We want a new boat for our school science kits: a little catamaran that floats on two ordinary empty drinks bottles and is driven by a fan in the air. Pupils build it in one lesson, switch it on, aim it across a tank of still water and let go. It doesn't need steering. They shouldn't need tools, soldering or anything that has to dry, and they should be able to see the circuit being made and broken. Plan on 20,000 kits a year.

Finished, it has to go in our classroom storage tray, so 230 mm long, 200 mm wide and 140 mm high at most, with everything that sticks out. Keep it under 130 g ready to run. It runs at 3 V on AA cells, because every school has them, and they come up to 14.5 mm across and 50.5 mm long. Running power is 2.7 W. It should cross a 2 m tank in 15 seconds or less from a standing start, and the fan has to stay at least 15 mm above the water while it's moving. Somebody will always pick it up by one bottle, wet, and it mustn't come apart when they do.

We run a normal kit maker's shop: thermoforming, small moulding presses, mills and lathes, printing and packing, wood and sheet cutting, foam converting, some wire and sheet-metal work. Our usual catalogue suppliers do electrics, fasteners, springs, packaging and containers. If something is already sold as a stock item and does the job, use it. I'd rather keep our lines for what's special to this kit.

**Design reasoning**

**What the tank and the pupils ask for**

The boat may weigh 130 g and two half-litre bottles can carry about 1 kg, so buoyancy is no problem. The harder cases are:
- keeping a useful fan clear of both the water and the bottles;
- lifting the boat by one wet bottle;
- a thumb on the frame while the cells go in, taken as 10 N on one crosspiece.

**Design decisions**

1. **Hulls: two stock 500 ml still-water bottles, 65 mm across and 201 mm long.** A 1.5 litre bottle is over 300 mm long and won't go in the tray. At 117 g the boat floats about 13 mm deep. The bottles' own caps seal them with a plug lip.

2. **Hull centres 112 mm apart, fan at the neck end.** The shaft is 81.3 mm above the bottles' undersides, so its axis is √(56² + 48.8²) = 74 mm from each bottle's axis.
   - Over the full 65 mm body, a 78 mm propeller would clear the plastic by only 3 mm. Over the tapering shoulder it clears by about 18 mm.
   - With the bottles touching, even the shoulder gap falls to about 2 mm.
   - The 200 mm width limit would allow 135 mm centres, but the propeller doesn't need it, and the longer crosspieces would bend more.
   - The fan pulls, so the boat runs caps first.

3. **Frame: two cross sticks and a narrow deck.** One 2 mm plywood plate over the same 150 × 92.5 mm would weigh about 18 g. The sticks and deck weigh about 9 g, and the plate would use most of the mass margin.
   - Each stick is maple, 150 × 17 × 1.6 mm. The 10 N thumb gives 10 × 112 / 4 = 280 N·mm on a section modulus of 7.25 mm³, or 39 MPa. Maple takes roughly 100 MPa along the grain.
   - The deck is plywood, 148 × 20 × 2 mm. It is about as wide as the motor, and the holder overhangs it by 6 mm a side. A 5 N push at its tip acts 45 mm from the front deck pad: 225 / 13.3 = 17 MPa. Plywood takes roughly 40 MPa along its face grain, which must run lengthwise.

4. **Frame joints: double-sided tape.** Screws would pierce the hulls, and wet glue needs drying time. The hull pads are clear, soft acrylic gel, 2 mm thick. Pressed 1 mm into one, a round bottle touches over a 16 mm width instead of along a line. The pads are 28 mm wide, so a bottle can sit 6 mm off centre and still keep that width on the pad.

5. **Propeller: three blades, 78 mm across, straight on the motor shaft.** I estimate 0.11 N of thrust.
   - Ideal air power for that thrust is 0.34 W at 78 mm and 0.53 W at 50 mm, so a small fan wastes the cells.
   - A propeller of 88 mm would leave only about 15 mm over the water under way, with nothing in hand.

6. **Motor: bought, 130 size, 3 V.** It turns at 12,300 rpm free and gives 3.5 mN·m stalled. At 6,400 rpm its straight line leaves 3.5 × (1 − 6,400/12,300) = 1.7 mN·m. The propeller needs an estimated 1.3 mN·m, and the rest covers cell sag and friction. It needs no gears. The motor's own front thrust washer and bronze bush carry the 0.11 N pull.

7. **Supply: a bought two-cell holder with an open knife switch and leads.** A slide switch would hide its contact. Here the lever, which reaches 32 mm from its pivot, visibly joins the two cells.
   - A wave washer gives the lever an estimated 10 mN·m of friction. Its own weight makes 0.78 g × 14.5 mm, or 0.11 mN·m, so it stays where it is put.
   - A dimple latches it shut, and lifting it 6° breaks the circuit.

**Made here, at 20,000 boats a year**

- **Cross sticks:** routed from veneer, which keeps the edges pale, then tumbled smooth for small hands.
- **Deck:** laser-cut. It is a plain outline with 6 mm corners, and I accept the brown edge.
- **Pads:** cut on steel-rule dies as plain rectangles with 1 mm corners. One 12 × 28 × 1 mm size serves both the holder (two) and the motor (one).
- **Propeller:** injection moulded in ABS. At 30 s a shot, one cavity needs about 170 hours a year. The parting line follows each blade's chord, so the tool opens along the axis without slides.

**Bought:** bottles with caps, the holder with switch and leads, the motor, and the AA cells.

**Leads**

Both leads leave through a notch at the front of the holder. They loop up and come down to the motor terminals, where the bare ends are threaded through the eyes and twisted. The loops stay more than 20 mm behind the blades. The red loop is the highest point of the boat, at about 122 mm.

**Building it in the lesson**

1. Press the propeller onto the shaft until it bottoms, with the shaft's tail on the bench.
2. Screw the caps onto two dry bottles.
3. Stick on the hull pads, lay the sticks across and press hard.
4. Add the deck pads, then the deck, square to the sticks, with its long overhang at the cap end.
5. Add the holder and motor pads, then the holder, leads toward the motor.
6. Stick the motor at the deck's tip, its face just past the end. The blades then clear the deck by about 8 mm.
7. Twist on the leads with the switch open.
8. Snap in the cells, flat ends first against the springs, holding the deck from below. A thumb on one cell presses 8 mm off the middle, and would otherwise pull at one edge of the deck pads. Float the boat and check its trim.

For service, the cells lift out and the leads untwist. The taped joints are not meant to be reopened.

**Check against the brief**

| Target | Verdict |
|---|---|
| 230 × 200 × 140 mm | Met: 202 × 177 × about 122 mm, lead loop included |
| Under 130 g | Met by calculation: 117 g with 23 g cells |
| 3 V, AA cells to 14.5 × 50.5 mm | Met: two in series, in a holder that takes the largest: its cradles are 14.6 mm across, and the 52.7 mm from the spring's foot to the opposite contact leaves the spring 2.2 mm, where its coils stack to 2 mm at most |
| 2.7 W running | To be tested: 3 V × an estimated 0.9 A |
| 2 m in 15 s | To be tested: estimated 0.2 to 0.5 m/s |
| Fan 15 mm above the water | To be tested: 29 mm if level, about 20 mm with the bow down under way |
| Lifted by one wet bottle | To be tested: see below |
| No tools, soldering or drying | No soldering or drying: met. No tools: to be tested, for pressing the propeller on by hand |
| Built in one lesson | To be tested |
| Circuit visible | Met |
| Pupils switch it on and let go | Missed for safety: the blades are open to fingers, and a jam can overheat the motor |
| 20,000 a year | Not yet shown: the propeller needs about 170 press hours, but the hours for 40,000 sticks, 20,000 decks and 180,000 pads have to be added up |
| Stock items where they do the job | Open for the propeller and sticks: look for stock ones that fit before tooling up. The bought list meets it |

**Where it is weak**

- **The hull bond is the weakest joint when the boat is lifted.** Lifting by one bottle puts 64 N·mm on it. Over an estimated section modulus of 870 mm³ for its two pads together that is 0.07 MPa, and the front pad takes more than its share, because most of the weight sits nearer to it. It relies on the bottle being pressed in, and one that is only laid on holds far less. The rear pad also bonds less area, because the bottle starts to narrow there. Before release the front pad's own stress must be worked out and compared with the gel's measured hold on wet PET; if that is too little, the sticks must be wider, and the hull pads longer along the bottles to match.
- **The boat floats caps down,** by about 4° at rest and 5.5° under way, when the bottle mouths are just awash. The caps must be tight. There is 32 mm of free deck behind the holder for moving it aft if the leads reach.
- **The propeller has no guard, so the need to keep fingers off it is missed.** Its tips run at π × 0.078 × 107 = 26 m/s. They are rounded, but the kit needs a toy-safety assessment and a teacher present. Before release the blades must get a cage that keeps fingers out from every side. Its openings, its hold on the boat and its size have still to be worked out. It must weigh less than 130 − 117 = 13 g, the motor's cut-out included, and if it reaches more than about 20 − 15 = 5 mm below the blades, it comes nearer the water under way than the fan may. The verdicts above are for the boat without it; its weight at the bow lowers the fan and it costs some thrust, so size, mass, trim, the lift by one wet bottle and the 2 m run must be checked again with it on.
- **The motor and contacts are open to splashes.** They need a wetting trial, and a splash cover if it stops them. There is no fuse, and a jammed propeller draws up to 2.1 A until someone opens the switch. Protection against a jam is therefore missed. Before release the motor needs a thermal cut-out that opens before a jam overheats it, to be tested on fresh and worn cells. Its place and opening temperature have still to be worked out, because the heat starts in the windings and reaches the can late, and so has a way to connect it without soldering in the lesson. A resettable fuse won't do: it trips surely only at about twice the current it carries, here 2 × 0.9 = 1.8 A, and on worn cells a jam draws less. The model doesn't yet include either the propeller cage or this cut-out.

design.py (build123d, millimetres) builds the pieces and their assembly, and ends with product, the parts list, where each made piece names the folder of its shop programs. Its other words: bodies: what moves as one, the first standing still; joins: how the copies of a body hold; joints: a tree, each at 0 in the pose drawn; holds_by: the pair that keeps a setting, or hand, or load; stops: copies that meet at the end of a range; cables: drawn only; order: each copy with the way it comes from, and how far; show: about six seconds of the product at work; bends: pressed aside as the other moves; yearly: how many are made in a year; spec: the ratings, loads, sizes and flows of such a product; lead: screwed in along its way; drives: what moves each axis. Part 1 of 2:

FILE: design.py
"""Bottle catamaran fan boat: two bottle hulls, a stick frame, a switched two-cell holder and an air propeller."""
from functools import cache
from math import atan2, cos, degrees, hypot, radians, sin, sqrt, tan

from build123d import *

ON_PLANE = (Align.CENTER, Align.CENTER, Align.MIN)
UNDER_PLANE = (Align.CENTER, Align.CENTER, Align.MAX)

# Bottle: a stock stretch-blown bottle for 500 ml of still water, base at z = 0
BOTTLE_D, BOTTLE_L = 65, 201
BOTTLE_WALL = 0.2
PUNT_H, PUNT_D, STAND_D = 3, 12, 34
HEEL_R = 13
WAIST_D, WAIST_FROM, WAIST_Z, WAIST_TO, WAIST_R = 56, 42, 62, 89, 35
NECK_D, MOUTH_BORE = 24.2, 21.7  # 26/22 three-start still-water finish, solid as moulded on the preform
NECK_Z, NECK_TAPER = 186, 4  # under the neck the wall thins out over this length
THREAD_STARTS, THREAD_LEAD, THREAD_ARC, THREAD_Z = 3, 9, 160, 195
THREAD_H, THREAD_CREST, THREAD_PLAY = 0.7, 0.7, 0.1
SHOULDER = [(BOTTLE_D / 2, 149.5, 16), (29.5, 159, 55), (NECK_D / 2, NECK_Z, 4)]  # radius, height, rounding
COLLAR_D, COLLAR_Z, COLLAR_T = 27.5, 189.2, 1.2
RIB_DEPTH = 0.9
PANEL_Z, RING_RIBS, RING_PITCH, RING_HALF_W = 98, 5, 9.2, 2.2
# Flutes and wavy ribs are placed along the skin, from the punt's edge
FLUTES, FLUTE_DEPTH, FLUTE_MIDDLE, FLUTE_HALF_L, FLUTE_HALF_ANGLE = 5, 3, 25, 23, 15
WAVY_RIBS, WAVY_FROM, WAVY_PITCH, WAVY_HALF_W = 8, 50, 8.6, 2.8
WAVES, WAVE_H = 3, 2.5

# Cap: the bottle's own, its open end at z = 0
CAP_D, CAP_H, CAP_EDGE_R = 27.8, 11, 2
CAP_TOP = 0.9
CAP_BAND_H, CAP_SEAM_W, CAP_SEAM_DEPTH = 2.8, 0.4, 0.3
CAP_GATE_D, CAP_GATE_DEPTH = 2, 0.15
PLUG_T, PLUG_L, PLUG_GRIP = 0.6, 2.4, 0.08  # as fitted; free, the lip is 0.3 larger than the mouth
KNURLS, KNURL_R, KNURL_DEPTH = 72, 0.45, 0.25

# Frame
HULL_X = 56
CAP_Y = -100
STICK_L, STICK_W, STICK_T = 150, 17, 1.6
STICK_Y = (-13.5, 62)
DECK_L, DECK_W, DECK_T, DECK_R = 148, 20, 2, 6
DECK_TIP_Y = -66
HULL_PAD = (28, STICK_W, 2)
HULL_PAD_SINK = 1  # the bottle is pressed into the gel, which flows into its grooves and holds it there
DECK_PAD = (10, 15, 3)
TAPE_PAD = (12, 28, 1)
PAD_R = 1

# AA cell, IEC R6
CELL_D, CELL_L, PIP_D, PIP_H = 14.3, 50.3, 5.1, 1.2
CELL_MAX_D = 14.5

# Holder's tray: the middle of its underside at the origin, leads toward -y
TRAY_L, TRAY_W, TRAY_H = 58, 32.4, 14.5
TRAY_CORNER_R, TRAY_EDGE_R = 3.5, 0.5
TRAY_Y = 20.5
FLOOR_T, SIDE_T, END_T = 1.2, 1.3, 1.4
SIDE_H = 7
DRAFT = 0.6
CELL_X, CELL_Z = 7.75, FLOOR_T + CELL_D / 2
INSIDE_X, INSIDE_Y = TRAY_W / 2 - SIDE_T, TRAY_L / 2 - END_T
CRADLE_R = CELL_MAX_D / 2 + 0.05
CLIP_Y, CLIP_L, CLIP_H, CLIP_R = 13, 15, 13, 3
CLIP_LEAN, CLIP_TIP = 0.9, 0.6
CLIP_BARB = 0.8  # leaves 13.4 to the spine's bead, so the slimmest R6 cell (13.7) snaps in too
BARB_X = CELL_X + CELL_D / 2 - CLIP_BARB
BARB_Z = CELL_Z + sqrt(CRADLE_R ** 2 - (BARB_X - CELL_X) ** 2)
WINDOW_W = 3
SADDLE_Y, SADDLE_T, SADDLE_H = 12, 1, 5.4
SPINE_L, SPINE_T, SPINE_H, SPINE_BEAD_D = 30, 1, 10.6, 1.5
FLOOR_HOLE_D, FLOOR_HOLE_PITCH = 3.7, 37
RECESS_D, RECESS_DEPTH = 8, 0.5
NOTCH_W, NOTCH_H = 6, 3.4
DIVIDER_T, DIVIDER_L = 1, 6
SLOT_W, SLOT_L = 1.4, 8.4
SEAT_W, SEAT_H = 7, 0.36
REST_X, REST_W, REST_PLAY = (-12.2, -7.8), 0.8, 0.05
LEVER_LEAD_IN = 0.4

# Holder's contacts: each eyelet clamps a strip, and at the minus ends the spring's eye with it
STRIP_T, STRIP_BEND_R = 0.38, 0.8
SPRING_WIRE, SPRING_BASE_D, SPRING_TIP_D, SPRING_COILS = 0.5, 6.2, 4.4, 2.25  # 5.5 long when free, 1.7 N/mm, so 5 N on the cell
STACK = SEAT_H + STRIP_T + SPRING_WIRE
EYELET_D, EYELET_BORE, EYELET_HOLE = 2.4, 1.6, 2.5
EYELET_HEAD_D, EYELET_HEAD_T = 4.2, 0.5
WALL_GRIP = END_T - RECESS_DEPTH
PETALS, STAR_D, PETAL_W, PETAL_T = 6, 5.8, 1.5, 0.65
SEAT_Y = INSIDE_Y - SEAT_H
SPRING_Y = SEAT_Y - STRIP_T
CONTACT_Y = INSIDE_Y - STACK - EYELET_HEAD_T
SPRING_L = SPRING_Y + CONTACT_Y - CELL_L
EYE_D = 5.8
TAG_W, TAG_HOLE, TAG_PLAY = 2.2, 0.7, 0.1
LEAD_X, LEAD_Z = (DIVIDER_T + TAG_W) / 2 + TAG_PLAY, FLOOR_T + TAG_W / 2 + TAG_PLAY  # a tag's tip is keyed between the divider and the floor
TAG_REACH, TAG_ANGLE = hypot(CELL_X - LEAD_X, CELL_Z - LEAD_Z), degrees(atan2(CELL_Z - LEAD_Z, CELL_X - LEAD_X))

# Holder's knife switch: angles from level, toward the near side
LEVER_L, LEVER_W, LEVER_T = 32, 6, 0.46
LEVER_RIB_FROM, LEVER_RIB_TO, LEVER_RIB_W, LEVER_RIB_H = 4, 25, 1.8, 0.45
PIVOT_D, PIVOT_L, PIVOT_HEAD_D, PIVOT_HOLE = 3.4, 0.9, 5, 3.5  # the pivot's shoulder takes the setting force and fixes the washer's room
FRICTION_D, FRICTION_T, FRICTION_FREE = 6, 0.15, 0.7  # the lever's wave washer: 8 N in its room of 0.44, which is 0.29 short of flat
LEVER_ANGLE = 24
LEVER_SHUT, LEVER_OPEN = 18, 165
LEDGE = 2 * CELL_X * sin(radians(LEVER_SHUT)) - LEVER_W / 2
JAW_FROM, JAW_TO, JAW_DROP, JAW_BAR = 3.6, 6.2, 6, 3
JAW_X = (JAW_FROM + JAW_TO) / 2
JAW_LAP, JAW_LIP, JAW_FLARE = 1.2, 1, 45
DIMPLE_D, DIMPLE_TIP_D, DIMPLE_H = 0.9, 0.3, 0.25  # the lever lifts the jaw's dimple by 0.35 against 3 N
DETENT_D, DETENT_IN = 0.6, 0.75  # the dimple then drops into this hole by the lever's edge

# Motor, 130 size: shaft along +z from the can's face, terminals toward +y
MOTOR_D, MOTOR_FLATS, MOTOR_L = 20.4, 15.4, 25.1
MOTOR_Y = -66.5
CAN_L, CAN_T, CAN_R = 21, 0.6, 1
BOSS_D, BOSS_H = 6.15, 1.6
REAR_BOSS_D, REAR_BOSS_H = 10, 2.1
END_CAP_R, HOOD_D, HOOD_H = 1.2, 14, 0.8
EJECTOR_D, EJECTOR_X, EJECTOR_Y, EJECTOR_DEPTH = 1.6, 5.6, 4.2, 0.1
SHAFT_D, SHAFT_OUT, SHAFT_BACK = 2, 11.8, 27.8
JOURNAL_D = 2.04
LANCE_Z, LANCE_L, LANCE_W = -2, 2.2, 3.4
TAB_W, PRONG_W, PRONG_L = 2.2, 1.2, 2
BUSH_D, BUSH_L = BOSS_D - 2 * CAN_T, 2
MAGNET_Z, MAGNET_L, MAGNET_GAP, MAGNET_BORE = LANCE_Z - LANCE_L, 12.5, 9.2, 13.8  # isotropic ferrite Y10
KEEPER_WIRE, KEEPER_SPREAD = 0.7, 0.6  # free, each leg's tip stands this far into its magnet
TONGUE_W, TONGUE_H = 2, 1.6
CORE_D, CORE_Z, LAMINATIONS, LAMINATION_T = 13, -14.5, 16, 0.5
CORE_L = LAMINATIONS * LAMINATION_T
POLES, TOOTH_W, SHOE_T, SLOT_GAP, CORE_HUB_D = 3, 2, 0.9, 1.8, 4.2
INSULATOR_T, INSULATOR_SLEEVE = 0.5, 2.2
COIL_FROM, COIL_TO, COIL_T = 2.2, 4.8, 1.7
COIL_WIRE, TAIL_IN = 0.18, 0.5  # 90 turns of enamelled wire a pole, joined in delta
COMMUTATOR_D, COMMUTATOR_L, SEGMENT_T, SEGMENT_GAP = 4, 5, 0.3, 0.5
FLANGE_D, FLANGE_T, RISER_W = 6, 1.2, 1
COMMUTATOR_Z = CORE_Z - INSULATOR_T - INSULATOR_SLEEVE
WASHER_D, WASHER_T, END_FLOAT = 4, 0.3, 0.1
WASHER_Z = BOSS_H - CAN_T - BUSH_L - END_FLOAT - WASHER_T
SPACER_D, SPACER_Z = 3.2, CORE_Z + CORE_L + INSULATOR_T + INSULATOR_SLEEVE
END_CAP_T, SPIGOT_L, LEDGE_T = 1.3, 1.5, 0.8
BRUSH_T, BRUSH_W, BRUSH_Z = 0.2, 2, -22.2
FOLD_Y, LEAF_T, LEAF_PRELOAD = 5, 0.1, 0.3  # free, a brush's leaf stands this far into the commutator
TERMINAL_X, TERMINAL_H, TERMINAL_EYE = 4.8, 3, 1

# Propeller: the hub's rim at z = 0, nose toward +z
PROP_D, BLADES, PROP_ANGLE = 78, 3, -1
HUB_D, HUB_L, HUB_SKIRT = 18, 14, 6.2
HUB_WALL, HUB_DRAFT = 1.2, 0.15
HUB_GAP = 7.5
SOCKET_D, SOCKET_OUT = 4.6, 2
SOCKET_BORE, CORING_D, CORING_L = 2.06, 1.5, 6
CRUSH_RIBS, CRUSH_BORE, CRUSH_R = 3, 1.9, 0.15  # the ribs flatten, so the socket itself stretches by only 0.5 %
SOCKET_FLOOR = SHAFT_OUT - HUB_GAP
# radius, chord's middle (across, along the axis), chord, pitch angle, thickness
BLADE_ROWS = [(6.5, -0.6, 3.1, 10.6, 29, 1.6), (15, -0.8, 3, 10.5, 28, 1.5), (24, -0.7, 2.9, 9.2, 28, 1.4), (32, -0.3, 3, 7.5, 28, 1.3), (40, 0.2, 3.2, 5.2, 28, 1.2)]
TIP_R = 2.5
AEROFOIL = [(0.5, 0), (0.46, 0.33), (0.2, 0.6), (-0.15, 0.53), (-0.46, 0.27), (-0.5, 0), (-0.46, -0.27), (-0.15, -0.37), (0.2, -0.4), (0.46, -0.31)]  # of chord and thickness

LEAD_D, LEAD_CORE_D = 1.4, 0.5

# Heights and places that follow
HULL_Z = BOTTLE_D / 2
BASE_Y = CAP_Y + CAP_TOP + BOTTLE_L
HULL_PAD_Z = BOTTLE_D - HULL_PAD_SINK
STICK_Z = HULL_PAD_Z + HULL_PAD[2]
DECK_Z = STICK_Z + STICK_T + DECK_PAD[2]
TAPE_Z = DECK_Z + DECK_T
TRAY_Z = TAPE_Z + TAPE_PAD[2]
SHAFT_Z = TRAY_Z + MOTOR_FLATS / 2
SLOPE = tan(radians(DRAFT))


def polar(radius, angle):
    return Vector(radius * cos(radians(angle)), radius * sin(radians(angle)))


def rounded_outline(corners):
    """A face through (x, y, radius) corners; radius 0 stays sharp."""
    with BuildSketch() as outline:
        Polygon(*[corner[:2] for corner in corners], align=None)
        for x, y, radius in corners:
            if radius:
                fillet(outline.vertices().sort_by_distance((x, y, 0))[0], radius)
    return outline.sketch


# ---------------------------------------------------------------- hulls, bought with their caps
def hump(t):
    """1 at t = 0, falling smoothly to 0 at t = -1 and 1."""
    return cos(radians(90 * t)) ** 2 if abs(t) < 1 else 0


def grip_rings(inset):
    """Closed curves round the base and the waist, which carry the heel's flutes and the wavy grip ribs."""
    r, top = BOTTLE_D / 2, PANEL_Z + RING_HALF_W
    half = rounded_outline([(PUNT_D / 2, PUNT_H, 0), (PUNT_D / 2 + 3, PUNT_H, 10), (STAND_D / 2, 0, 10), (r, 0, HEEL_R), (r, WAIST_FROM, WAIST_R),
                            (WAIST_D / 2, WAIST_Z, WAIST_R), (r, WAIST_TO, WAIST_R), (r, PANEL_Z - RING_HALF_W, 4), (r - 1.5 * RIB_DEPTH, top, 0), (PUNT_D / 2, top, 0)])
    side = Wire([edge for edge in half.edges() if edge.center().X > PUNT_D / 2 + 0.1 and edge.center().Y < top - 0.1])
    way = 1 if (side @ 0).Y < (side @ 1).Y else -1

    @cache
    def skin(run):
        t = 0.5 + way * (run / side.length - 0.5)
        return side @ t, (side % t).rotate(Axis.Z, 90 * way)

    rings, steps = [], round(side.length / WAVY_PITCH * 6)
    for k in range(steps + 1):
        run, points = side.length * k / steps, []
        rib = (run - WAVY_FROM) / WAVY_PITCH
        groove = RIB_DEPTH * hump((rib - round(rib)) * WAVY_PITCH / WAVY_HALF_W) * (0 <= round(rib) < WAVY_RIBS)
        swing = WAVE_H * max(0, min(1, rib + 1, (WAVY_RIBS - rib) / 2))
        for angle in range(270, 630, 6):
            off_flute = (angle * FLUTES % 360 - 180) / FLUTES
            flute = FLUTE_DEPTH * hump((run - FLUTE_MIDDLE) / FLUTE_HALF_L) * hump(off_flute / FLUTE_HALF_ANGLE)
            spot, inward = skin(round(run - swing * cos(radians(WAVES * angle)), 6))
            spot += inward * (inset + groove + flute)
            points.append(polar(spot.X, angle) + (0, 0, spot.Y))
        rings.append(Wire([Edge.make_spline(points, periodic=True, parameters=list(range(len(points) + 1)))]))
    return rings


def thread_start(root, way, z):
    """One right-handed start that stands out (way 1) or in (way -1) from the radius root, rises from z and runs out at both ends."""
    steps, sunk = THREAD_ARC // 10, 0.3
    with BuildPart() as start:
        for k in range(steps + 1):
            crest = root + way * (THREAD_H if 1 < k < steps - 1 else THREAD_H * 0.7 if 0 < k < steps else -sunk)
            foot, half = crest - way * (THREAD_H + sunk), THREAD_CREST / 2
            with BuildSketch(Plane.XZ.rotated((0, 0, 10 * k))), Locations((0, z + THREAD_LEAD * k / 36)):
                Polygon((crest + 0.04, -half), (crest - 0.04, half), (foot, half + THREAD_H + sunk), (foot, -half - THREAD_H - sunk), align=None)
        loft()
    return start.part


def bottle_form(inset):
    """The blown body and its plain neck: the outside, or the room inside the wall."""
    r, neck, foot = BOTTLE_D / 2, NECK_D / 2, PANEL_Z - RING_HALF_W
    rings = [corner for z in [PANEL_Z + RING_PITCH * (k + 1) for k in range(RING_RIBS)]
             for corner in [(r, z - RING_HALF_W, 2), (r - 1.3 * RIB_DEPTH, z, 2), (r, z + RING_HALF_W, 2)]]
    half = rounded_outline([(-2, foot, 0), (r - 1.5 * RIB_DEPTH, foot, 0), (r, PANEL_Z + RING_HALF_W, 4), *rings, *SHOULDER, (neck, BOTTLE_L, 0.4), (-2, BOTTLE_L, 0)])
    finish = rounded_outline([(MOUTH_BORE / 2, BOTTLE_L, 0), (MOUTH_BORE / 2, NECK_Z, 4), (neck + NECK_TAPER, NECK_Z - NECK_TAPER, 0), (neck + NECK_TAPER, BOTTLE_L, 0)])
    grip = Solid.make_loft(grip_rings(inset))
    with BuildPart() as form:
        with BuildSketch(Plane.XZ):  # ringed label panel, shoulder and neck
            add(half)
            if inset:
                offset(amount=-inset)
                add(finish, mode=Mode.SUBTRACT)
            Rectangle(BOTTLE_D, BOTTLE_L, align=Align.MIN, mode=Mode.INTERSECT)
        revolve(axis=Axis.Z)
        add(grip)  # fluted base and wavy waist
    return form.part


def make_bottle():
    outside, room, thread = bottle_form(0), bottle_form(BOTTLE_WALL), thread_start(NECK_D / 2, 1, THREAD_Z)
    with BuildPart() as collar:
        with Locations((0, 0, COLLAR_Z)):
            Cylinder(COLLAR_D / 2, COLLAR_T, align=ON_PLANE)
        fillet(collar.edges().filter_by(GeomType.CIRCLE), COLLAR_T / 3)
    with BuildPart() as bottle:
        add(outside)
        add(collar.part)
        with PolarLocations(0, THREAD_STARTS, start_angle=25):
            add(thread)
        add(room, mode=Mode.SUBTRACT)
        with Locations((0, 0, BOTTLE_L)):  # the mouth, with its lead-in for the cap's plug lip
            Cone(MOUTH_BORE / 2 - 0.1, MOUTH_BORE / 2 + 0.3, 0.4, align=UNDER_PLANE, mode=Mode.SUBTRACT)
    return bottle.part


def make_cap():
    r, under = CAP_D / 2, CAP_H - CAP_TOP
    bore, plug = NECK_D / 2 + THREAD_H + THREAD_PLAY, (MOUTH_BORE + PLUG_GRIP) / 2
    seam = [(r, CAP_BAND_H + CAP_SEAM_W, 0), (r - CAP_SEAM_DEPTH, CAP_BAND_H + CAP_SEAM_W, 0), (r - CAP_SEAM_DEPTH, CAP_BAND_H, 0), (r, CAP_BAND_H, 0)]
    lip = [(plug, under, 0), (plug, under - PLUG_L * 0.6, 0), (plug - PLUG_T * 0.6, under - PLUG_L, 0), (plug - PLUG_T, under - PLUG_L, 0), (plug - PLUG_T, under, 0.4)]
    half = rounded_outline([(0, CAP_H, 0), (r, CAP_H, CAP_EDGE_R), *seam, (r, 0, 0.3), (bore + 0.3, 0, 0), (bore, 1, 0), (bore, under, 1), *lip, (0, under, 0)])
    thread = thread_start(bore, -1, THREAD_Z - (BOTTLE_L - under) - (THREAD_CREST + THREAD_H - THREAD_PLAY))
    with BuildPart() as cap:
        revolve(Plane.XZ * half, Axis.Z)  # tamper band, skirt, top and the plug lip that seals in the mouth
        with PolarLocations(0, THREAD_STARTS, start_angle=25):  # bears under the neck's thread
            add(thread)
        with Locations((0, 0, CAP_BAND_H + CAP_SEAM_W / 2)), PolarLocations(r + KNURL_R - KNURL_DEPTH, KNURLS):  # knurl
            Cylinder(KNURL_R, CAP_H, align=ON_PLANE, mode=Mode.SUBTRACT)
        with Locations((0, 0, CAP_H)):  # gate mark
            Cylinder(CAP_GATE_D / 2, CAP_GATE_DEPTH, align=UNDER_PLANE, mode=Mode.SUBTRACT)
    return cap.part


# ---------------------------------------------------------------- frame
def make_cross_stick():
    with BuildPart() as stick:
        with BuildSketch():
            SlotOverall(STICK_L, STICK_W)
        extrude(amount=STICK_T)
    return stick.part


def rounded_plate(width, length, thickness, radius):
    with BuildPart() as plate:
        with BuildSketch():
            RectangleRounded(width, length, radius)
        extrude(amount=thickness)
    return plate.part


def make_deck():
    return rounded_plate(DECK_W, DECK_L, DECK_T, DECK_R)


def make_hull_pad():
    return rounded_plate(*HULL_PAD, PAD_R)


def make_deck_pad():
    return rounded_plate(*DECK_PAD, PAD_R)


def make_tape_pad():
    return rounded_plate(*TAPE_PAD, PAD_R)


# ---------------------------------------------------------------- cell holder with its knife switch, bought as one unit
def clip_windows():
    """The room under each clip's barb, open through the floor."""
    with BuildPart() as windows:
        for y in (-CLIP_Y, CLIP_Y):
            with BuildSketch(Plane.XZ.offset(y)):
                with BuildLine():
                    Polyline((BARB_X, BARB_Z), (BARB_X - 1.5, BARB_Z), (INSIDE_X - WINDOW_W, 0), (CELL_X + CRADLE_R + CELL_Z * SLOPE, 0), (CELL_X + CRADLE_R, CELL_Z))
                    RadiusArc((CELL_X + CRADLE_R, CELL_Z), (BARB_X, BARB_Z), -CRADLE_R)
                make_face()
            extrude(amount=CLIP_L / 2, both=True)
        mirror(about=Plane.YZ)
    return windows.part


def wall_openings(end):
    """Eyelet holes and recesses of one end wall, with the leads' notch in front (end = -1) or the slot behind (end = 1)."""
    face = Plane((0, end * TRAY_L / 2, CELL_Z), x_dir=(1, 0, 0), z_dir=(0, -end, 0))
    with BuildPart() as openings:
        with Locations(face), Locations((-CELL_X, 0), (CELL_X, 0)):
            Cylinder(RECESS_D / 2, RECESS_DEPTH, align=ON_PLANE)
            Cylinder(EYELET_HOLE / 2, END_T + STACK, align=ON_PLANE)
        with BuildSketch(face):
            if end > 0:
                SlotOverall(SLOT_L, SLOT_W, rotation=90)
            else:
                with Locations((0, CELL_Z - NOTCH_H / 2)):
                    Rectangle(NOTCH_W, NOTCH_H)
        extrude(amount=END_T)
    return openings.part


def wall_pad(outline, end, height):
    """A pad that stands this high on the inner face of the front (end = -1) or the rear wall (end = 1)."""
    with BuildPart() as pad:
        extrude(Plane.XZ.offset(-end * INSIDE_Y) * outline, amount=height, dir=(0, -end, 0))
    return pad.part


def under_lever(angle, x0, x1, drop=LEVER_W / 2):
    """An outline on the rear wall, from the floor up to a line that lies drop under the lever's middle at this angle."""
    tops = [(x, CELL_Z - (x - CELL_X) * tan(radians(angle)) - drop / abs(cos(radians(angle))), 0) for x in (x1, x0)]
    return rounded_outline([(x0, 0, 0), (x1, 0, 0), *tops])


def make_tray():
    half, rise = TRAY_W / 2, TRAY_H - SIDE_H
    side = [(half - SIDE_H * SLOPE, 0, 0), (half, SIDE_H, 0), (half - rise * SLOPE, TRAY_H, TRAY_CORNER_R)]
    inner = [(INSIDE_X, FLOOR_T, FLOOR_T / 3), (INSIDE_X + (SIDE_H - FLOOR_T) * SLOPE, SIDE_H, 0), (TRAY_W, SIDE_H, 0), (TRAY_W, 2 * TRAY_H, 0)]
    section, room = [rounded_outline(corners + [(-x, z, r) for x, z, r in reversed(corners)]) for corners in (side, inner)]
    clip_top = CLIP_L / 2 - (CLIP_H - SIDE_H) * SLOPE
    clip_outline = rounded_outline([(-CLIP_L / 2, SIDE_H, 0), (CLIP_L / 2, SIDE_H, 0), (clip_top, CLIP_H, CLIP_R), (-clip_top, CLIP_H, CLIP_R)])
    with BuildPart() as clip:
        with BuildSketch(Plane.XZ):
            with BuildLine():
                back = Line((half, SIDE_H), (half - (CELL_Z - SIDE_H) * SLOPE, CELL_Z))
                TangentArc(back @ 1, (half - CLIP_LEAN, CLIP_H), tangent=back % 1)
                Polyline((half - CLIP_LEAN, CLIP_H), (half - CLIP_LEAN - CLIP_TIP, CLIP_H), (BARB_X, BARB_Z), (BARB_X, SIDE_H), (half, SIDE_H))
            make_face()
        extrude(amount=CLIP_L, both=True)
        extrude(Plane.YZ * clip_outline, amount=TRAY_W, both=True, mode=Mode.INTERSECT)
    seat = rounded_outline([(-SEAT_W / 2, 0, 0), (SEAT_W / 2, 0, 0), (SEAT_W / 2, CELL_Z + SEAT_W / 2, 2), (-SEAT_W / 2, CELL_Z + SEAT_W / 2, 2)])
    jaw_seat = under_lever(LEVER_SHUT, -INSIDE_X - SIDE_T / 3, -CELL_X + SEAT_W / 2)
    jaw_rests = [under_lever(LEVER_SHUT, x - REST_W / 2, x + REST_W / 2, LEVER_W / 2 + LEDGE + JAW_DROP + REST_PLAY) for x in REST_X]
    open_stop = under_lever(LEVER_OPEN, CELL_X + LEVER_W / 3, half - SIDE_T / 8)
    with BuildPart() as tray:
        extrude(Plane.XZ * section, amount=TRAY_L / 2, both=True)
        fillet([edge for face in tray.faces().filter_by(Plane.XZ) for edge in face.edges() if edge.center().Z > FLOOR_T], TRAY_EDGE_R)
        extrude(Plane.XZ * room, amount=INSIDE_Y, both=True, mode=Mode.SUBTRACT)  # room for the cells, between low side walls
        with BuildPart(mode=Mode.SUBTRACT):  # the lever slides on the rear wall's bare face, and this bevel of its rim leads it in
            with Locations((0, INSIDE_Y, SIDE_H)):
                Box(2 * TRAY_W, LEVER_LEAD_IN, TRAY_H, align=(Align.CENTER, Align.MIN, Align.MIN))
            extrude(Plane.XZ.offset(-INSIDE_Y - LEVER_LEAD_IN) * section, amount=2 * LEVER_LEAD_IN, taper=45, mode=Mode.SUBTRACT)
        with Locations((0, -CLIP_Y), (0, CLIP_Y)), PolarLocations(0, 2):  # clips that lean over the cells
            add(clip.part)
        add(clip_windows(), mode=Mode.SUBTRACT)
        with BuildPart():  # saddles between the cells
            with BuildSketch(Plane.XY.offset(FLOOR_T)), Locations((0, -SADDLE_Y), (0, SADDLE_Y)):
                Rectangle(1.5 * CELL_X, SADDLE_T + 0.1)
            extrude(amount=SADDLE_H - FLOOR_T, taper=DRAFT)
            with Locations((-CELL_X, 0, CELL_Z), (CELL_X, 0, CELL_Z)):
                Cylinder(CRADLE_R, TRAY_L, rotation=(90, 0, 0), mode=Mode.SUBTRACT)
        with BuildSketch(Plane.XY.offset(FLOOR_T)):  # spine: each cell snaps in between it and two clips
            Rectangle(SPINE_T, SPINE_L)
        extrude(amount=SPINE_H - FLOOR_T)
        with Locations((0, 0, SPINE_H)):
            Cylinder(SPINE_BEAD_D / 2, SPINE_L, rotation=(90, 0, 0))
        add(wall_pad(Pos(-CELL_X, 0) * seat, -1, SEAT_H + SPRING_WIRE))  # seats of the lead tags, higher where no spring lies on the tag
        add(wall_pad(Pos(CELL_X, 0) * seat, -1, SEAT_H))
        add(wall_pad(jaw_seat, 1, SEAT_H))  # its top stops the shut lever
        for rest in jaw_rests:  # keep the jaw from turning on its eyelet
            add(wall_pad(rest, 1, SEAT_H + STRIP_T))
        add(wall_pad(open_stop, 1, LEVER_T))  # stops the open lever
        for end in (-1, 1):
            add(wall_openings(end), mode=Mode.SUBTRACT)
        with Locations((0, RECESS_DEPTH - TRAY_L / 2, 0)):  # rib that parts the two leads and their solder joints
            Box(DIVIDER_T, WALL_GRIP + DIVIDER_L, SIDE_H, align=(Align.CENTER, Align.MIN, Align.MIN))
        with Locations((0, -FLOOR_HOLE_PITCH / 2), (0, FLOOR_HOLE_PITCH / 2)):
            Cylinder(FLOOR_HOLE_D / 2, FLOOR_T, align=ON_PLANE, mode=Mode.SUBTRACT)
    return tray.part


def set_eyelet(head_d, under_head):
    """An eyelet as set, z = 0 on the wall's inner face: its head, these corners under it, and its tube, split and rolled out to a star."""
    top, face, crest, tip = INSIDE_Y - CONTACT_Y, -WALL_GRIP, -WALL_GRIP - PETAL_T, STAR_D / 2
    half = rounded_outline([*under_head, (head_d / 2, top, 0.2), (EYELET_BORE / 2, top, 0),
                            (EYELET_BORE / 2, crest, 0.6), (tip - 0.6, crest, 0.8), (tip, face - 0.2, 0), (tip - 0.2, face, 0), (tip - 0.7, crest + 0.3, 0.4),
                            (EYELET_D / 2 + 0.4, crest + 0.3, 0), (EYELET_D / 2 + 0.2, face, 0), (EYELET_D / 2, face, 0)])
    with BuildPart() as eyelet:
        revolve(Plane.XZ * half, Axis.Z)
        with BuildSketch(Plane.XY.offset(face)):  # splits between the petals
            Circle(STAR_D)
            Circle(EYELET_HOLE / 2 + 0.25, mode=Mode.SUBTRACT)
            with PolarLocations(STAR_D / 4, PETALS, start_angle=15):
                SlotOverall(STAR_D / 2 - 0.1, PETAL_W, mode=Mode.SUBTRACT)
        extrude(amount=-2 * PETAL_T, mode=Mode.SUBTRACT)
    return eyelet.part


def make_eyelet():
    return set_eyelet(EYELET_HEAD_D, [(EYELET_D / 2, STACK, 0), (EYELET_HEAD_D / 2, STACK, 0)])


def make_pivot_eyelet():
    """Set tight against its shoulder, on which the lever and its washer turn."""
    return set_eyelet(PIVOT_HEAD_D, [(EYELET_D / 2, 0, 0), (PIVOT_D / 2, 0, 0), (PIVOT_D / 2, PIVOT_L, 0), (PIVOT_HEAD_D / 2, PIVOT_L, 0)])


def make_cell_spring():
    """As fitted: a flat eye that is riveted under the eyelet's head, half a turn out to the base, and a cone that ends in a level half turn."""
    eye, base, tip = (EYELET_HOLE + SPRING_WIRE) / 2, SPRING_BASE_D / 2, SPRING_TIP_D / 2
    rising, points = round(360 * SPRING_COILS), []
    for angle in range(-450, rising + 181, 30):
        radius = eye + (base - eye) * hump(angle / 180) if angle < 0 else base + (tip - base) * angle / (rising + 180)
        points.append(polar(radius, angle) + (0, 0, SPRING_WIRE / 2 + (SPRING_L - SPRING_WIRE) * max(0, min(1, angle / rising))))
    with BuildPart() as spring:
        with BuildLine() as path:
            Spline(*points)
        with BuildSketch(Plane(path.line @ 0, z_dir=path.line % 0)):
            Circle(SPRING_WIRE / 2)
        sweep()
    return spring.part


def flange(root, width, angle, length):
    """A bend of the contact strip and its straight leg; root is a plane on the strip's underside with x the way the strip runs."""
    end = Plane.XZ * Pos(0, STRIP_BEND_R + STRIP_T) * Rot(0, 0, angle)
    with BuildPart() as bent:
        with BuildSketch(Plane.YZ):
            Rectangle(width, STRIP_T, align=(Align.CENTER, Align.MIN))
        revolve(axis=Axis((0, 0, STRIP_BEND_R + STRIP_T), (0, -1, 0)), revolution_arc=angle)
        with BuildSketch(Plane(end)), Locations((0, -STRIP_BEND_R - STRIP_T)):
            Rectangle(length, STRIP_T, align=Align.MIN)
        extrude(amount=width / 2, both=True)
    return root * bent.part


def make_lead_tag():
    """Flat on the wall; the lead comes through the notch, and its core is soldered into the hole at the tip."""
    with BuildPart() as tag:
        with BuildSketch():
            Circle(SEAT_W / 2)
            SlotCenterPoint((TAG_REACH / 2, 0), (TAG_REACH, 0), TAG_W)
        extrude(amount=STRIP_T)
        Hole(EYELET_HOLE / 2)
        with Locations((TAG_REACH, 0)):
            Hole(TAG_HOLE / 2)
    return tag.part


def make_switch_jaw():
    """An eye, a bar that twists, and a springy finger whose dimple latches the shut lever."""
    r, bar, top = EYE_D / 2, JAW_BAR - JAW_DROP, LEDGE + JAW_LAP
    flat = rounded_outline([(r, -JAW_DROP, 0.5), (r, LEDGE - 0.05, 1), (-r, LEDGE - 0.05, 0.5), (-r, bar, 0.3), (-JAW_FROM, bar, 0.3),
                            (-JAW_FROM, top, 0), (-JAW_TO, top, 0), (-JAW_TO, -JAW_DROP, JAW_BAR)])
    lip = flange(Plane((-JAW_X, top, 0), x_dir=(0, 1, 0)), JAW_TO - JAW_FROM, JAW_FLARE, JAW_LIP)
    with BuildPart() as jaw:
        extrude(flat, amount=STRIP_T, dir=(0, 0, 1))
        add(lip)  # leads the lever in
        Hole(EYELET_HOLE / 2)
        for z, mode in ((0, Mode.ADD), (STRIP_T, Mode.SUBTRACT)):
            with Locations((-JAW_X, LEDGE + DETENT_IN, z)):  # pressed dimple
                Cone(DIMPLE_TIP_D / 2, DIMPLE_D / 2, DIMPLE_H, align=UNDER_PLANE, mode=mode)
    return jaw.part


def make_switch_lever():
    with BuildPart() as lever:
        with BuildSketch(), Locations(((LEVER_L - LEVER_W / 2) / 2, 0)):
            SlotOverall(LEVER_L + LEVER_W / 2, LEVER_W)
        extrude(amount=LEVER_T)
        for z, mode in ((LEVER_T, Mode.ADD), (0, Mode.SUBTRACT)):
            with BuildSketch(Plane.XY.offset(z)), Locations(((LEVER_RIB_FROM + LEVER_RIB_TO) / 2, 0)):  # pressed rib
                SlotOverall(LEVER_RIB_TO - LEVER_RIB_FROM + 2 * LEVER_RIB_H, LEVER_RIB_W + 2 * LEVER_RIB_H)
            extrude(amount=LEVER_RIB_H, taper=45, mode=mode)
        Hole(PIVOT_HOLE / 2)
        with Locations((2 * CELL_X * cos(radians(LEVER_SHUT)) + JAW_X, LEVER_W / 2 - DETENT_IN)):
            Hole(DETENT_D / 2)
    return lever.part


def make_wave_washer():
    """With its one wave as free; the pivot's head presses it down on the lever."""
    r, rise = FRICTION_D / 2 + 0.1, FRICTION_FREE - FRICTION_T
    with BuildPart() as washer:
        with BuildSketch(Plane.XZ):
            with BuildLine():
                under = ThreePointArc((-r, 0), (0, rise), (r, 0))
                over = ThreePointArc((-r, FRICTION_T), (0, FRICTION_FREE), (r, FRICTION_T))
                Line(under @ 0, over @ 0)
                Line(under @ 1, over @ 1)
            make_face()
        extrude(amount=r, both=True)
        Cylinder(FRICTION_D / 2, FRICTION_FREE, align=ON_PLANE, mode=Mode.INTERSECT)
        Hole(PIVOT_HOLE / 2)
    return washer.part


def make_cell():
    with BuildPart() as cell:
        Cylinder(CELL_D / 2, CELL_L - PIP_H, align=ON_PLANE)
        fillet(cell.edges().filter_by(GeomType.CIRCLE), 0.5)
        Cylinder(PIP_D / 2, CELL_L, align=ON_PLANE)
    return cell.part


# ---------------------------------------------------------------- motor, bought as one unit
def motor_outline(inset):
    with BuildSketch() as outline:
        Circle(MOTOR_D / 2 - inset)
        Rectangle(MOTOR_D + 1, MOTOR_FLATS - 2 * inset, mode=Mode.INTERSECT)
        fillet(outline.vertices(), 2.5 - inset)
    return outline.sketch


def prong_blocks():
    with BuildPart() as blocks:
        with Locations((0, 0, -CAN_L)), GridLocations(MOTOR_D - 2, TAB_W + PRONG_W, 2, 2):
            Box(3, PRONG_W, PRONG_L, align=ON_PLANE)
    return blocks.part


def make_motor_can():
    r = MOTOR_D / 2
    with BuildPart() as can:
        extrude(motor_outline(0), amount=-CAN_L)
        fillet(can.edges().group_by(Axis.Z)[-1], CAN_R)
        Cylinder(BOSS_D / 2, BOSS_H, align=ON_PLANE)
        fillet(can.edges().group_by(Axis.Z)[-1], 0.5)
        extrude(Pos(0, 0, -CAN_T) * motor_outline(CAN_T), amount=-CAN_L, mode=Mode.SUBTRACT)
        with Locations((0, 0, BOSS_H - CAN_T)):
            Cylinder(BUSH_D / 2, BUSH_L, align=UNDER_PLANE, mode=Mode.SUBTRACT)
        Hole(SHAFT_D * 0.9)
        with BuildSketch(Plane.YZ) as lance:  # lanced stops of the magnets
            Polygon((-LANCE_W / 4, LANCE_Z), (-LANCE_W / 2, MAGNET_Z), (LANCE_W / 2, MAGNET_Z), (LANCE_W / 4, LANCE_Z), align=None)
        extrude(amount=r + 1, both=True, mode=Mode.SUBTRACT)
        for side in (-1, 1):
            with BuildSketch(Plane.XZ):
                Polygon(*[(side * (r - x), z) for x, z in [(0.2, LANCE_Z + 0.2), (1.5, MAGNET_Z), (1.5 + CAN_T, MAGNET_Z), (0.2 + CAN_T, LANCE_Z + 0.2)]], align=None)
            extrude(amount=LANCE_W / 2, both=True)
            with BuildSketch(Plane.XZ):  # tab, bent over the end cap's ledge
                Polygon(*[(side * (r - x), -CAN_L - z) for x, z in [(0.1, 0), (0.1, LEDGE_T + CAN_T), (1.3, LEDGE_T + CAN_T), (1.3, LEDGE_T), (CAN_T, LEDGE_T), (CAN_T, 0)]], align=None)
            extrude(amount=TAB_W / 2, both=True)
        with Locations((0, -MOTOR_FLATS / 2, MAGNET_Z - MAGNET_L / 2)):  # tongues lanced from the lower flat stop the magnets' edges opposite their spring
            with GridLocations(MAGNET_GAP - TONGUE_H, 0, 2, 1):
                Box(TONGUE_H, 2 * CAN_T, TONGUE_W, mode=Mode.SUBTRACT)
            with GridLocations(MAGNET_GAP - CAN_T, 0, 2, 1):
                Box(CAN_T, TONGUE_H, TONGUE_W, align=(Align.CENTER, Align.MIN, Align.CENTER))
        add(prong_blocks(), mode=Mode.SUBTRACT)
    return can.part


def make_motor_end_cap():
    r, back = MOTOR_D / 2, -MOTOR_L - REAR_BOSS_H
    with BuildPart() as cap:
        extrude(Pos(0, 0, -CAN_L) * motor_outline(0), amount=CAN_L - MOTOR_L)
        with Locations((0, MOTOR_FLATS / 2 + HOOD_H - HOOD_D / 2, -CAN_L)):  # hood between the terminals
            Cylinder(HOOD_D / 2, MOTOR_L - CAN_L, align=UNDER_PLANE)
        fillet(cap.edges().group_by(Axis.Z)[0], END_CAP_R)
        with Locations((0, 0, -MOTOR_L)), GridLocations(2 * EJECTOR_X, 2 * EJECTOR_Y, 2, 2):  # ejector marks
            Cylinder(EJECTOR_D / 2, EJECTOR_DEPTH, align=ON_PLANE, mode=Mode.SUBTRACT)
        extrude(Pos(0, 0, -CAN_L) * motor_outline(CAN_T), amount=SPIGOT_L)
        add(prong_blocks() & extrude(motor_outline(0), amount=-CAN_L, mode=Mode.PRIVATE))
        extrude(Pos(0, 0, END_CAP_T - MOTOR_L) * motor_outline(CAN_T + END_CAP_T), amount=CAN_L, mode=Mode.SUBTRACT)
        with BuildSketch(Plane.XY.offset(-MOTOR_L)):  # bearing boss
            Circle(REAR_BOSS_D / 2)
            with Locations((0, REAR_BOSS_D / 2)):
                Rectangle(REAR_BOSS_D, 2, mode=Mode.SUBTRACT)
        extrude(amount=-REAR_BOSS_H)
        with Locations((0, 2.5, back)):
            Box(6, 1, REAR_BOSS_H, align=ON_PLANE, mode=Mode.SUBTRACT)
        with Locations((-r, 0, -CAN_L), (r, 0, -CAN_L)):  # grooves and ledges for the can's tabs
            Box(2 * CAN_T, TAB_W, MOTOR_L, align=UNDER_PLANE, mode=Mode.SUBTRACT)
        with Locations((-r, 0, -CAN_L - LEDGE_T), (r, 0, -CAN_L - LEDGE_T)):
            Box(2.8, TAB_W + 1, MOTOR_L, align=UNDER_PLANE, mode=Mode.SUBTRACT)
        with Locations((0, MOTOR_FLATS / 2, BRUSH_Z)), Locations((-TERMINAL_X, 0), (TERMINAL_X, 0)):  # slits that hold the brushes
            Box(BRUSH_T, 6, BRUSH_W, mode=Mode.SUBTRACT)
        with Locations((0, 0, back)):  # dished round the shaft's tail
            Cone(JOURNAL_D / 2 + 0.6, JOURNAL_D / 2 - 0.1, 0.7, align=ON_PLANE, mode=Mode.SUBTRACT)
        Hole(JOURNAL_D / 2)
    return cap.part


def tube(outside, bore, length):
    with BuildPart() as ring:
        Cylinder(outside / 2, length, align=ON_PLANE)
        Hole(bore / 2)
    return ring.part


def make_motor_bush():
    return tube(BUSH_D, JOURNAL_D, BUSH_L)


def make_thrust_washer():
    return tube(WASHER_D, SHAFT_D, WASHER_T)


def make_thrust_spacer():
    """Backs the front washer against the armature, which the propeller pulls forward."""
    return tube(SPACER_D, SHAFT_D, WASHER_Z - SPACER_Z)


def make_motor_magnet():
    inside = motor_outline(CAN_T)
    with BuildPart() as magnet:
        with BuildSketch():
            add(inside)
            Circle(MAGNET_BORE / 2, mode=Mode.SUBTRACT)
            split(bisect_by=Plane.YZ.offset(MAGNET_GAP / 2))
        extrude(amount=-MAGNET_L)
    return magnet.part


def make_magnet_spring():
    """With its legs splayed as free; the magnets squeeze them together."""
    x = (MAGNET_GAP - KEEPER_WIRE) / 2
    root, tip = x - KEEPER_SPREAD, x + KEEPER_SPREAD
    with BuildPart() as spring:
        with BuildLine(Plane.XZ) as path:
            FilletPolyline((-tip, -MAGNET_L), (-root, 0), (root, 0), (tip, -MAGNET_L), radius=2)
        with BuildSketch(Plane(path.line @ 0, z_dir=path.line % 0)):
            Circle(KEEPER_WIRE / 2)
        sweep()
    return spring.part


def make_motor_brush():
    """A leaf, drawn as free, that presses on the commutator; folded double, it runs out through the end cap as the terminal."""
    top, touch = MOTOR_FLATS / 2 + TERMINAL_H, (COMMUTATOR_D + LEAF_T) / 2 - LEAF_PRELOAD
    spine = [(TERMINAL_X, top - TERMINAL_H), (TERMINAL_X, 4.5), (touch, 2), (touch, -1.5)]
    with BuildPart() as brush:
        with BuildSketch():
            with BuildLine():
                Polyline(*spine)
                offset(amount=LEAF_T / 2)
            make_face()
            with Locations((TERMINAL_X, top)):
                Rectangle(BRUSH_T, top - FOLD_Y, align=(Align.CENTER, Align.MAX))
        extrude(amount=BRUSH_W / 2, both=True)
        fillet(brush.edges().filter_by(Axis.X).group_by(Axis.Y)[-1], 0.8)
        with Locations(Plane.YZ.offset(TERMINAL_X)), Locations((top - TERMINAL_EYE, 0)):
            Hole(TERMINAL_EYE / 2)
    return brush.part


def make_motor_shaft():
    with BuildPart() as shaft:
        with Locations((0, 0, -SHAFT_BACK)):
            Cylinder(SHAFT_D / 2, SHAFT_BACK + SHAFT_OUT, align=ON_PLANE)
        chamfer(shaft.edges().filter_by(GeomType.CIRCLE), 0.3)
    return shaft.part


def pole_star(outside):
    with BuildSketch() as star:
        Circle(outside / 2)
        Circle(CORE_D / 2 - SHOE_T, mode=Mode.SUBTRACT)
        with PolarLocations(CORE_D / 2, POLES, start_angle=180 / POLES):
            Rectangle(CORE_D / 2, SLOT_GAP, mode=Mode.SUBTRACT)
        with PolarLocations(0, POLES):
            Rectangle(CORE_D / 2 - SHOE_T + 0.1, TOOTH_W, align=(Align.MIN, Align.CENTER))
        Circle(CORE_HUB_D / 2)
        Circle(SHAFT_D / 2, mode=Mode.SUBTRACT)
    return star.sketch


def make_armature_core():
    """The stack of three-pole laminations."""
    with BuildPart() as core:
        extrude(pole_star(CORE_D), amount=CORE_L)
        for k in range(1, LAMINATIONS):
            with BuildSketch(Plane.XY.offset(k * LAMINATION_T)):
                Circle(CORE_D)
                Circle(CORE_D / 2 - 0.1, mode=Mode.SUBTRACT)
        extrude(amount=0.04, both=True, mode=Mode.SUBTRACT)
    return core.part


def make_core_insulator():
    with BuildPart() as insulator:
        extrude(pole_star(CORE_D - 0.5), amount=INSULATOR_T)
        Cylinder(SHAFT_D / 2 + 0.6, INSULATOR_T + INSULATOR_SLEEVE, align=ON_PLANE)
        Hole(SHAFT_D / 2)
    return insulator.part


def make_armature_coil():
    length, riser = CORE_L + 2 * INSULATOR_T, (FLANGE_D + SEGMENT_T) / 2
    reach = 180 / POLES - degrees(RISER_W / 2 / riser)
    with BuildPart() as coil:
        with BuildSketch(Plane.YZ.offset(COIL_FROM)):
            RectangleRounded(TOOTH_W + 2 * COIL_T, length + 2 * COIL_T, COIL_T)
        extrude(amount=COIL_TO - COIL_FROM)
        fillet(coil.edges().filter_by(Plane.YZ), 0.6)
        Box(CORE_D, TOOTH_W, length, mode=Mode.SUBTRACT)
        with BuildSketch(Plane.XZ.rotated((0, 0, -reach))), Locations((riser, TAIL_IN - COIL_T - length / 2)):  # its two tails, each soldered to the riser on its side
            Circle(COIL_WIRE / 2)
        revolve(axis=Axis.Z, revolution_arc=2 * reach)
    return coil.part


def make_commutator_hub():
    with BuildPart() as hub:
        Cylinder(FLANGE_D / 2, FLANGE_T, align=UNDER_PLANE)
        Cylinder(COMMUTATOR_D / 2 - SEGMENT_T, FLANGE_T + COMMUTATOR_L, align=UNDER_PLANE)
        Hole(SHAFT_D / 2)
    return hub.part


def make_commutator_segment():
    """A third of the drum, with the riser that runs over the hub's flange and takes a tail of the coil on either side."""
    r, arc = COMMUTATOR_D / 2, 360 / POLES - degrees(2 * SEGMENT_GAP / COMMUTATOR_D)
    out, up = FLANGE_D / 2, INSULATOR_SLEEVE - COIL_T + TAIL_IN + COIL_WIRE
    with BuildPart() as segment:
        with BuildSketch(Plane.XZ.rotated((0, 0, -arc / 2))), Locations((r - SEGMENT_T, -FLANGE_T - COMMUTATOR_L)):
            Rectangle(SEGMENT_T, COMMUTATOR_L, align=Align.MIN)
        revolve(axis=Axis.Z, revolution_arc=arc)
        with BuildSketch(Plane.XZ):
            Polygon((r - 0.2, -FLANGE_T), (r - 0.2, -FLANGE_T - SEGMENT_T), (out + SEGMENT_T, -FLANGE_T - SEGMENT_T), (out + SEGMENT_T, up), (out, up), (out, -FLANGE_T), align=None)
        extrude(amount=RISER_W / 2, both=True)
    return segment.part


# ---------------------------------------------------------------- propeller
def blade_plane(radius, across, along, pitch):
    """A blade section's plane, with x along the chord toward the leading edge."""
    return Plane((radius, across, along), x_dir=(0, cos(radians(pitch)), sin(radians(pitch))), z_dir=(1, 0, 0))


def under_chord(radius, across, along, chord, pitch, _, land=0.3):
    """What lies between a blade section's chord and the hub's rim, seen along the blade."""
    dy, dz = (chord / 2 + land) * cos(radians(pitch)), (chord / 2 + land) * sin(radians(pitch))
    corners = [(across - dy - 0.5, -1), (across - dy, along - dz), (across + dy, along + dz), (across + dy + 0.4, -1)]
    return Wire.make_polygon([(radius, y, z) for y, z in corners])


def make_blade():
    _, _, _, chord, pitch, _ = BLADE_ROWS[-1]
    tip, half = PROP_D / 2, chord / 2 * cos(radians(pitch)) - 0.2
    planform = rounded_outline([(0, -HUB_D, 0), (tip, -half, TIP_R), (tip, half, TIP_R), (0, HUB_D, 0)])
    with BuildPart() as blade:
        for radius, across, along, chord, pitch, thickness in BLADE_ROWS:
            with BuildSketch(blade_plane(radius, across, along, pitch)):
                with BuildLine():
                    Spline(*[(u * chord, v * thickness) for u, v in AEROFOIL], periodic=True)
                make_face()
        loft()
        extrude(planform, amount=HUB_L, both=True, mode=Mode.INTERSECT)  # blunt, rounded tip
        with BuildPart():  # root: under the blade the hub is drafted the other way
            Cone(HUB_D / 2 + 0.05, HUB_D / 2 + 0.05 + HUB_DRAFT, HUB_SKIRT, align=ON_PLANE)
            extrude(Face(under_chord(*BLADE_ROWS[0], land=-0.05)), amount=HUB_D / 2, dir=(1, 0, 0), mode=Mode.INTERSECT)
    return blade.part


def spinner_section(inset):
    r = HUB_D / 2 - inset
    with BuildSketch(Plane.XZ) as section:
        with BuildLine():
            dome = EllipticalCenterArc((0, HUB_SKIRT), r - HUB_DRAFT, HUB_L - HUB_SKIRT - inset, start_angle=0, arc_size=90)
            Polyline(dome @ 1, (0, 0), (r, 0), dome @ 0)
        make_face()
    return section.sketch


def make_propeller():
    blade, outside, inside = make_blade(), spinner_section(0), spinner_section(HUB_WALL)
    with BuildPart() as propeller:
        revolve(outside, Axis.Z)
        with PolarLocations(0, BLADES):
            add(blade)
        revolve(inside, Axis.Z, mode=Mode.SUBTRACT)
        with Locations((0, 0, -SOCKET_OUT)):  # socket: its crush ribs grip the motor's 2 mm shaft, which stops on its floor
            Cone(SOCKET_D / 2, SOCKET_D / 2 + 0.3, SOCKET_OUT + HUB_L - HUB_WALL, align=ON_PLANE)
            Cylinder(SOCKET_BORE / 2, SOCKET_OUT + SOCKET_FLOOR, align=ON_PLANE, mode=Mode.SUBTRACT)
            with PolarLocations(CRUSH_BORE / 2 + CRUSH_R, CRUSH_RIBS):
                Cylinder(CRUSH_R, SOCKET_OUT + SOCKET_FLOOR, align=ON_PLANE)
            Cone(CRUSH_BORE / 2 + 0.35, CRUSH_BORE / 2 - 0.05, 0.4, align=ON_PLANE, mode=Mode.SUBTRACT)
        with Locations((0, 0, SOCKET_FLOOR)):  # coring
            Cone(CORING_D / 2, CORING_D / 2 - 0.15, CORING_L, align=ON_PLANE, mode=Mode.SUBTRACT)
    return propeller.part


# ---------------------------------------------------------------- places
def on_wall(side, y, turn=0):
    """A place on a cell's axis (side -1 near, 1 far), y from the tray's middle; z points into the tray, x is turned up from level."""
    return Plane((side * CELL_X, TRAY_Y + y, TRAY_Z + CELL_Z), x_dir=(cos(radians(turn)), 0, sin(radians(turn))), z_dir=(0, -y, 0)).location


def in_motor(z, turn=0):
    return Location((0, MOTOR_Y - z, SHAFT_Z), (90, 0, turn))

FLIP = Rotation(0, 180, 0)
POLE_ANGLES = [90 + 360 / POLES * k for k in range(POLES)]
SEGMENT_ANGLES = [angle + 180 / POLES for angle in POLE_ANGLES]  # each gap in line with a pole, so a coil is switched as it faces a magnet's middle

if __name__ == "__main__":
    bottle, cap, stick, hull_pad, deck_pad, tape_pad = make_bottle(), make_cap(), make_cross_stick(), make_hull_pad(), make_deck_pad(), make_tape_pad()
    eyelet, spring, tag, cell = make_eyelet(), make_cell_spring(), make_lead_tag(), make_cell()
    magnet, brush, washer = make_motor_magnet(), make_motor_brush(), make_thrust_washer()
    insulator, coil, segment = make_core_insulator(), make_armature_coil(), make_commutator_segment()
    assembly = Compound(children=[
        *[Location((x, BASE_Y, HULL_Z), (90, 0, 0)) * bottle for x in (-HULL_X, HULL_X)],  # Bottle
        *[Location((x, CAP_Y + CAP_H, HULL_Z), (90, 0, 0)) * cap for x in (-HULL_X, HULL_X)],  # Cap
        *[Location((x, y, HULL_PAD_Z)) * hull_pad for y in STICK_Y for x in (-HULL_X, HULL_X)],  # Hull pad
        *[Location((0, y, STICK_Z)) * stick for y in STICK_Y],  # Cross stick
        *[Location((0, y, STICK_Z + STICK_T)) * deck_pad for y in STICK_Y],  # Deck pad
        Location((0, DECK_TIP_Y + DECK_L / 2, DECK_Z)) * make_deck(),  # Deck-1
        *[Location((0, TRAY_Y + end * (TAPE_PAD[1] + 1) / 2, TAPE_Z)) * tape_pad for end in (-1, 1)],  # Holder pad
        Location((0, DECK_TIP_Y + TAPE_PAD[1] / 2 + 0.5, TAPE_Z)) * tape_pad,  # Motor pad-1
        Location((0, TRAY_Y, TRAY_Z)) * make_tray(),  # Tray-1
        *[on_wall(side, end * INSIDE_Y) * eyelet for side, end in ((-1, -1), (1, -1), (-1, 1))],  # Eyelet
        on_wall(1, INSIDE_Y) * make_pivot_eyelet(),  # Pivot eyelet-1
        on_wall(-1, SPRING_WIRE - SEAT_Y, -TAG_ANGLE) * tag,  # Lead tag-1
        on_wall(1, -SEAT_Y, 180 + TAG_ANGLE) * tag,  # Lead tag-2
        on_wall(-1, SEAT_Y, -LEVER_SHUT) * make_switch_jaw(),  # Switch jaw-1
        on_wall(1, INSIDE_Y, 180 - LEVER_ANGLE) * make_switch_lever(),  # Switch lever-1
        on_wall(1, INSIDE_Y - PIVOT_L + FRICTION_FREE) * make_wave_washer(),  # Wave washer-1
        *[on_wall(side, -side * SPRING_Y, -90) * spring for side in (-1, 1)],  # Cell spring
        *[on_wall(side, -side * (SPRING_Y - SPRING_L)) * cell for side in (-1, 1)],  # Cell
        in_motor(0) * make_motor_can(),  # Motor can-1
        in_motor(0) * make_motor_end_cap(),  # Motor end cap-1
        in_motor(BOSS_H - CAN_T - BUSH_L) * make_motor_bush(),  # Motor bush-1
        *[in_motor(MAGNET_Z, turn) * magnet for turn in (0, 180)],  # Motor magnet
        in_motor(MAGNET_Z) * Pos(0, (MOTOR_FLATS - KEEPER_WIRE) / 2 - CAN_T) * make_magnet_spring(),  # Magnet spring-1
        in_motor(BRUSH_Z) * FLIP * brush,  # Motor brush-1
        in_motor(BRUSH_Z) * brush,  # Motor brush-2
        in_motor(0) * make_motor_shaft(),  # Motor shaft-1
        in_motor(CORE_Z, POLE_ANGLES[0]) * make_armature_core(),  # Armature core-1
        in_motor(CORE_Z + CORE_L, POLE_ANGLES[0]) * insulator,  # Core insulator-1
        in_motor(CORE_Z) * FLIP * Rot(0, 0, POLE_ANGLES[0]) * insulator,  # Core insulator-2
        *[in_motor(CORE_Z + CORE_L / 2, turn) * coil for turn in POLE_ANGLES],  # Armature coil
        in_motor(COMMUTATOR_Z) * make_commutator_hub(),  # Commutator hub-1
        *[in_motor(COMMUTATOR_Z, turn) * segment for turn in SEGMENT_ANGLES],  # Commutator segment
        *[in_motor(z) * washer for z in (WASHER_Z, END_CAP_T - MOTOR_L + END_FLOAT)],  # Thrust washer
        in_motor(SPACER_Z) * make_thrust_spacer(),  # Thrust spacer-1
        in_motor(HUB_GAP, PROP_ANGLE) * make_propeller(),  # Propeller-1
    ])


# ---------------------------------------------------------------- product
def copies(name, count):
    return [f"{name}-{k + 1}" for k in range(count)]


def made(folder, material, finish):
    return {"folder": folder, "material": material, "finish": finish}


def motor_part(material, finish, grams, **more):
    return {"bought": "130-size brushed DC motor 3 V, 12300 rpm free, 3.5 mN m at 2.1 A stalled", "material": material, "finish": finish, "grams": grams, **more}


def holder_part(material, finish, grams, **more):
    return {"bought": "2 x AA battery holder 58 x 32 x 14 with knife switch and leads", "material": material, "finish": finish, "grams": grams, **more}


def terminal_eye(side):
    return Vector(side * TERMINAL_X, MOTOR_Y - BRUSH_Z, SHAFT_Z + MOTOR_FLATS / 2 + TERMINAL_H - TERMINAL_EYE)


def lead(finish, side, tag_y, loop):
    """From its tag's tip, out through the notch and round the loop to its motor terminal."""
    start = [([side * LEAD_X, TRAY_Y + y, TRAY_Z + LEAD_Z], AHEAD) for y in (tag_y, -TRAY_L / 2 - 1)]
    end = (list(terminal_eye(side) + (1.5, 0, 0.5)), [-1, 0, -0.6])
    return {"d": LEAD_D, "finish": finish, "through": [["frame", at, way] for at, way in (*start, *loop, end)]}


def bare_end(side):
    """A lead's stripped core: through the terminal's eye, back round its edge and twisted on itself."""
    turn = [((1.5, 0, 0.5), [-1, 0, -0.6]), ((0, 0, 0), [-1, 0, 0]), ((-1.5, 1, 0), [0, 1, 0]), ((0, 1.8, 0.2), [1, 0, 0.2]),
            ((1.2, 0, 1.4), [0.2, -1, 0]), ((1.6, -1, 0.2), [0, 0, -1])]
    return {"d": LEAD_CORE_D, "finish": "copper", "through": [["frame", list(terminal_eye(side) + at), way] for at, way in turn]}


HOLDER = ["Tray-1", *copies("Eyelet", 3), "Pivot eyelet-1", *copies("Lead tag", 2), *copies("Cell spring", 2), "Switch jaw-1", "Switch lever-1", "Wave washer-1"]
STATOR = ["Motor can-1", "Motor end cap-1", "Motor bush-1", *copies("Motor magnet", 2), "Magnet spring-1", *copies("Motor brush", 2)]
ARMATURE = ["Motor shaft-1", "Armature core-1", *copies("Core insulator", 2), *copies("Armature coil", POLES),
            "Commutator hub-1", *copies("Commutator segment", POLES), *copies("Thrust washer", 2), "Thrust spacer-1"]
UP, AFT, AHEAD = [0, 0, 1], [0, 1, 0], [0, -1, 0]
SHUT, OPEN = LEVER_SHUT - LEVER_ANGLE, LEVER_OPEN - LEVER_ANGLE

product = {
    "name": "Bottle catamaran fan boat",
    "yearly": 20000,
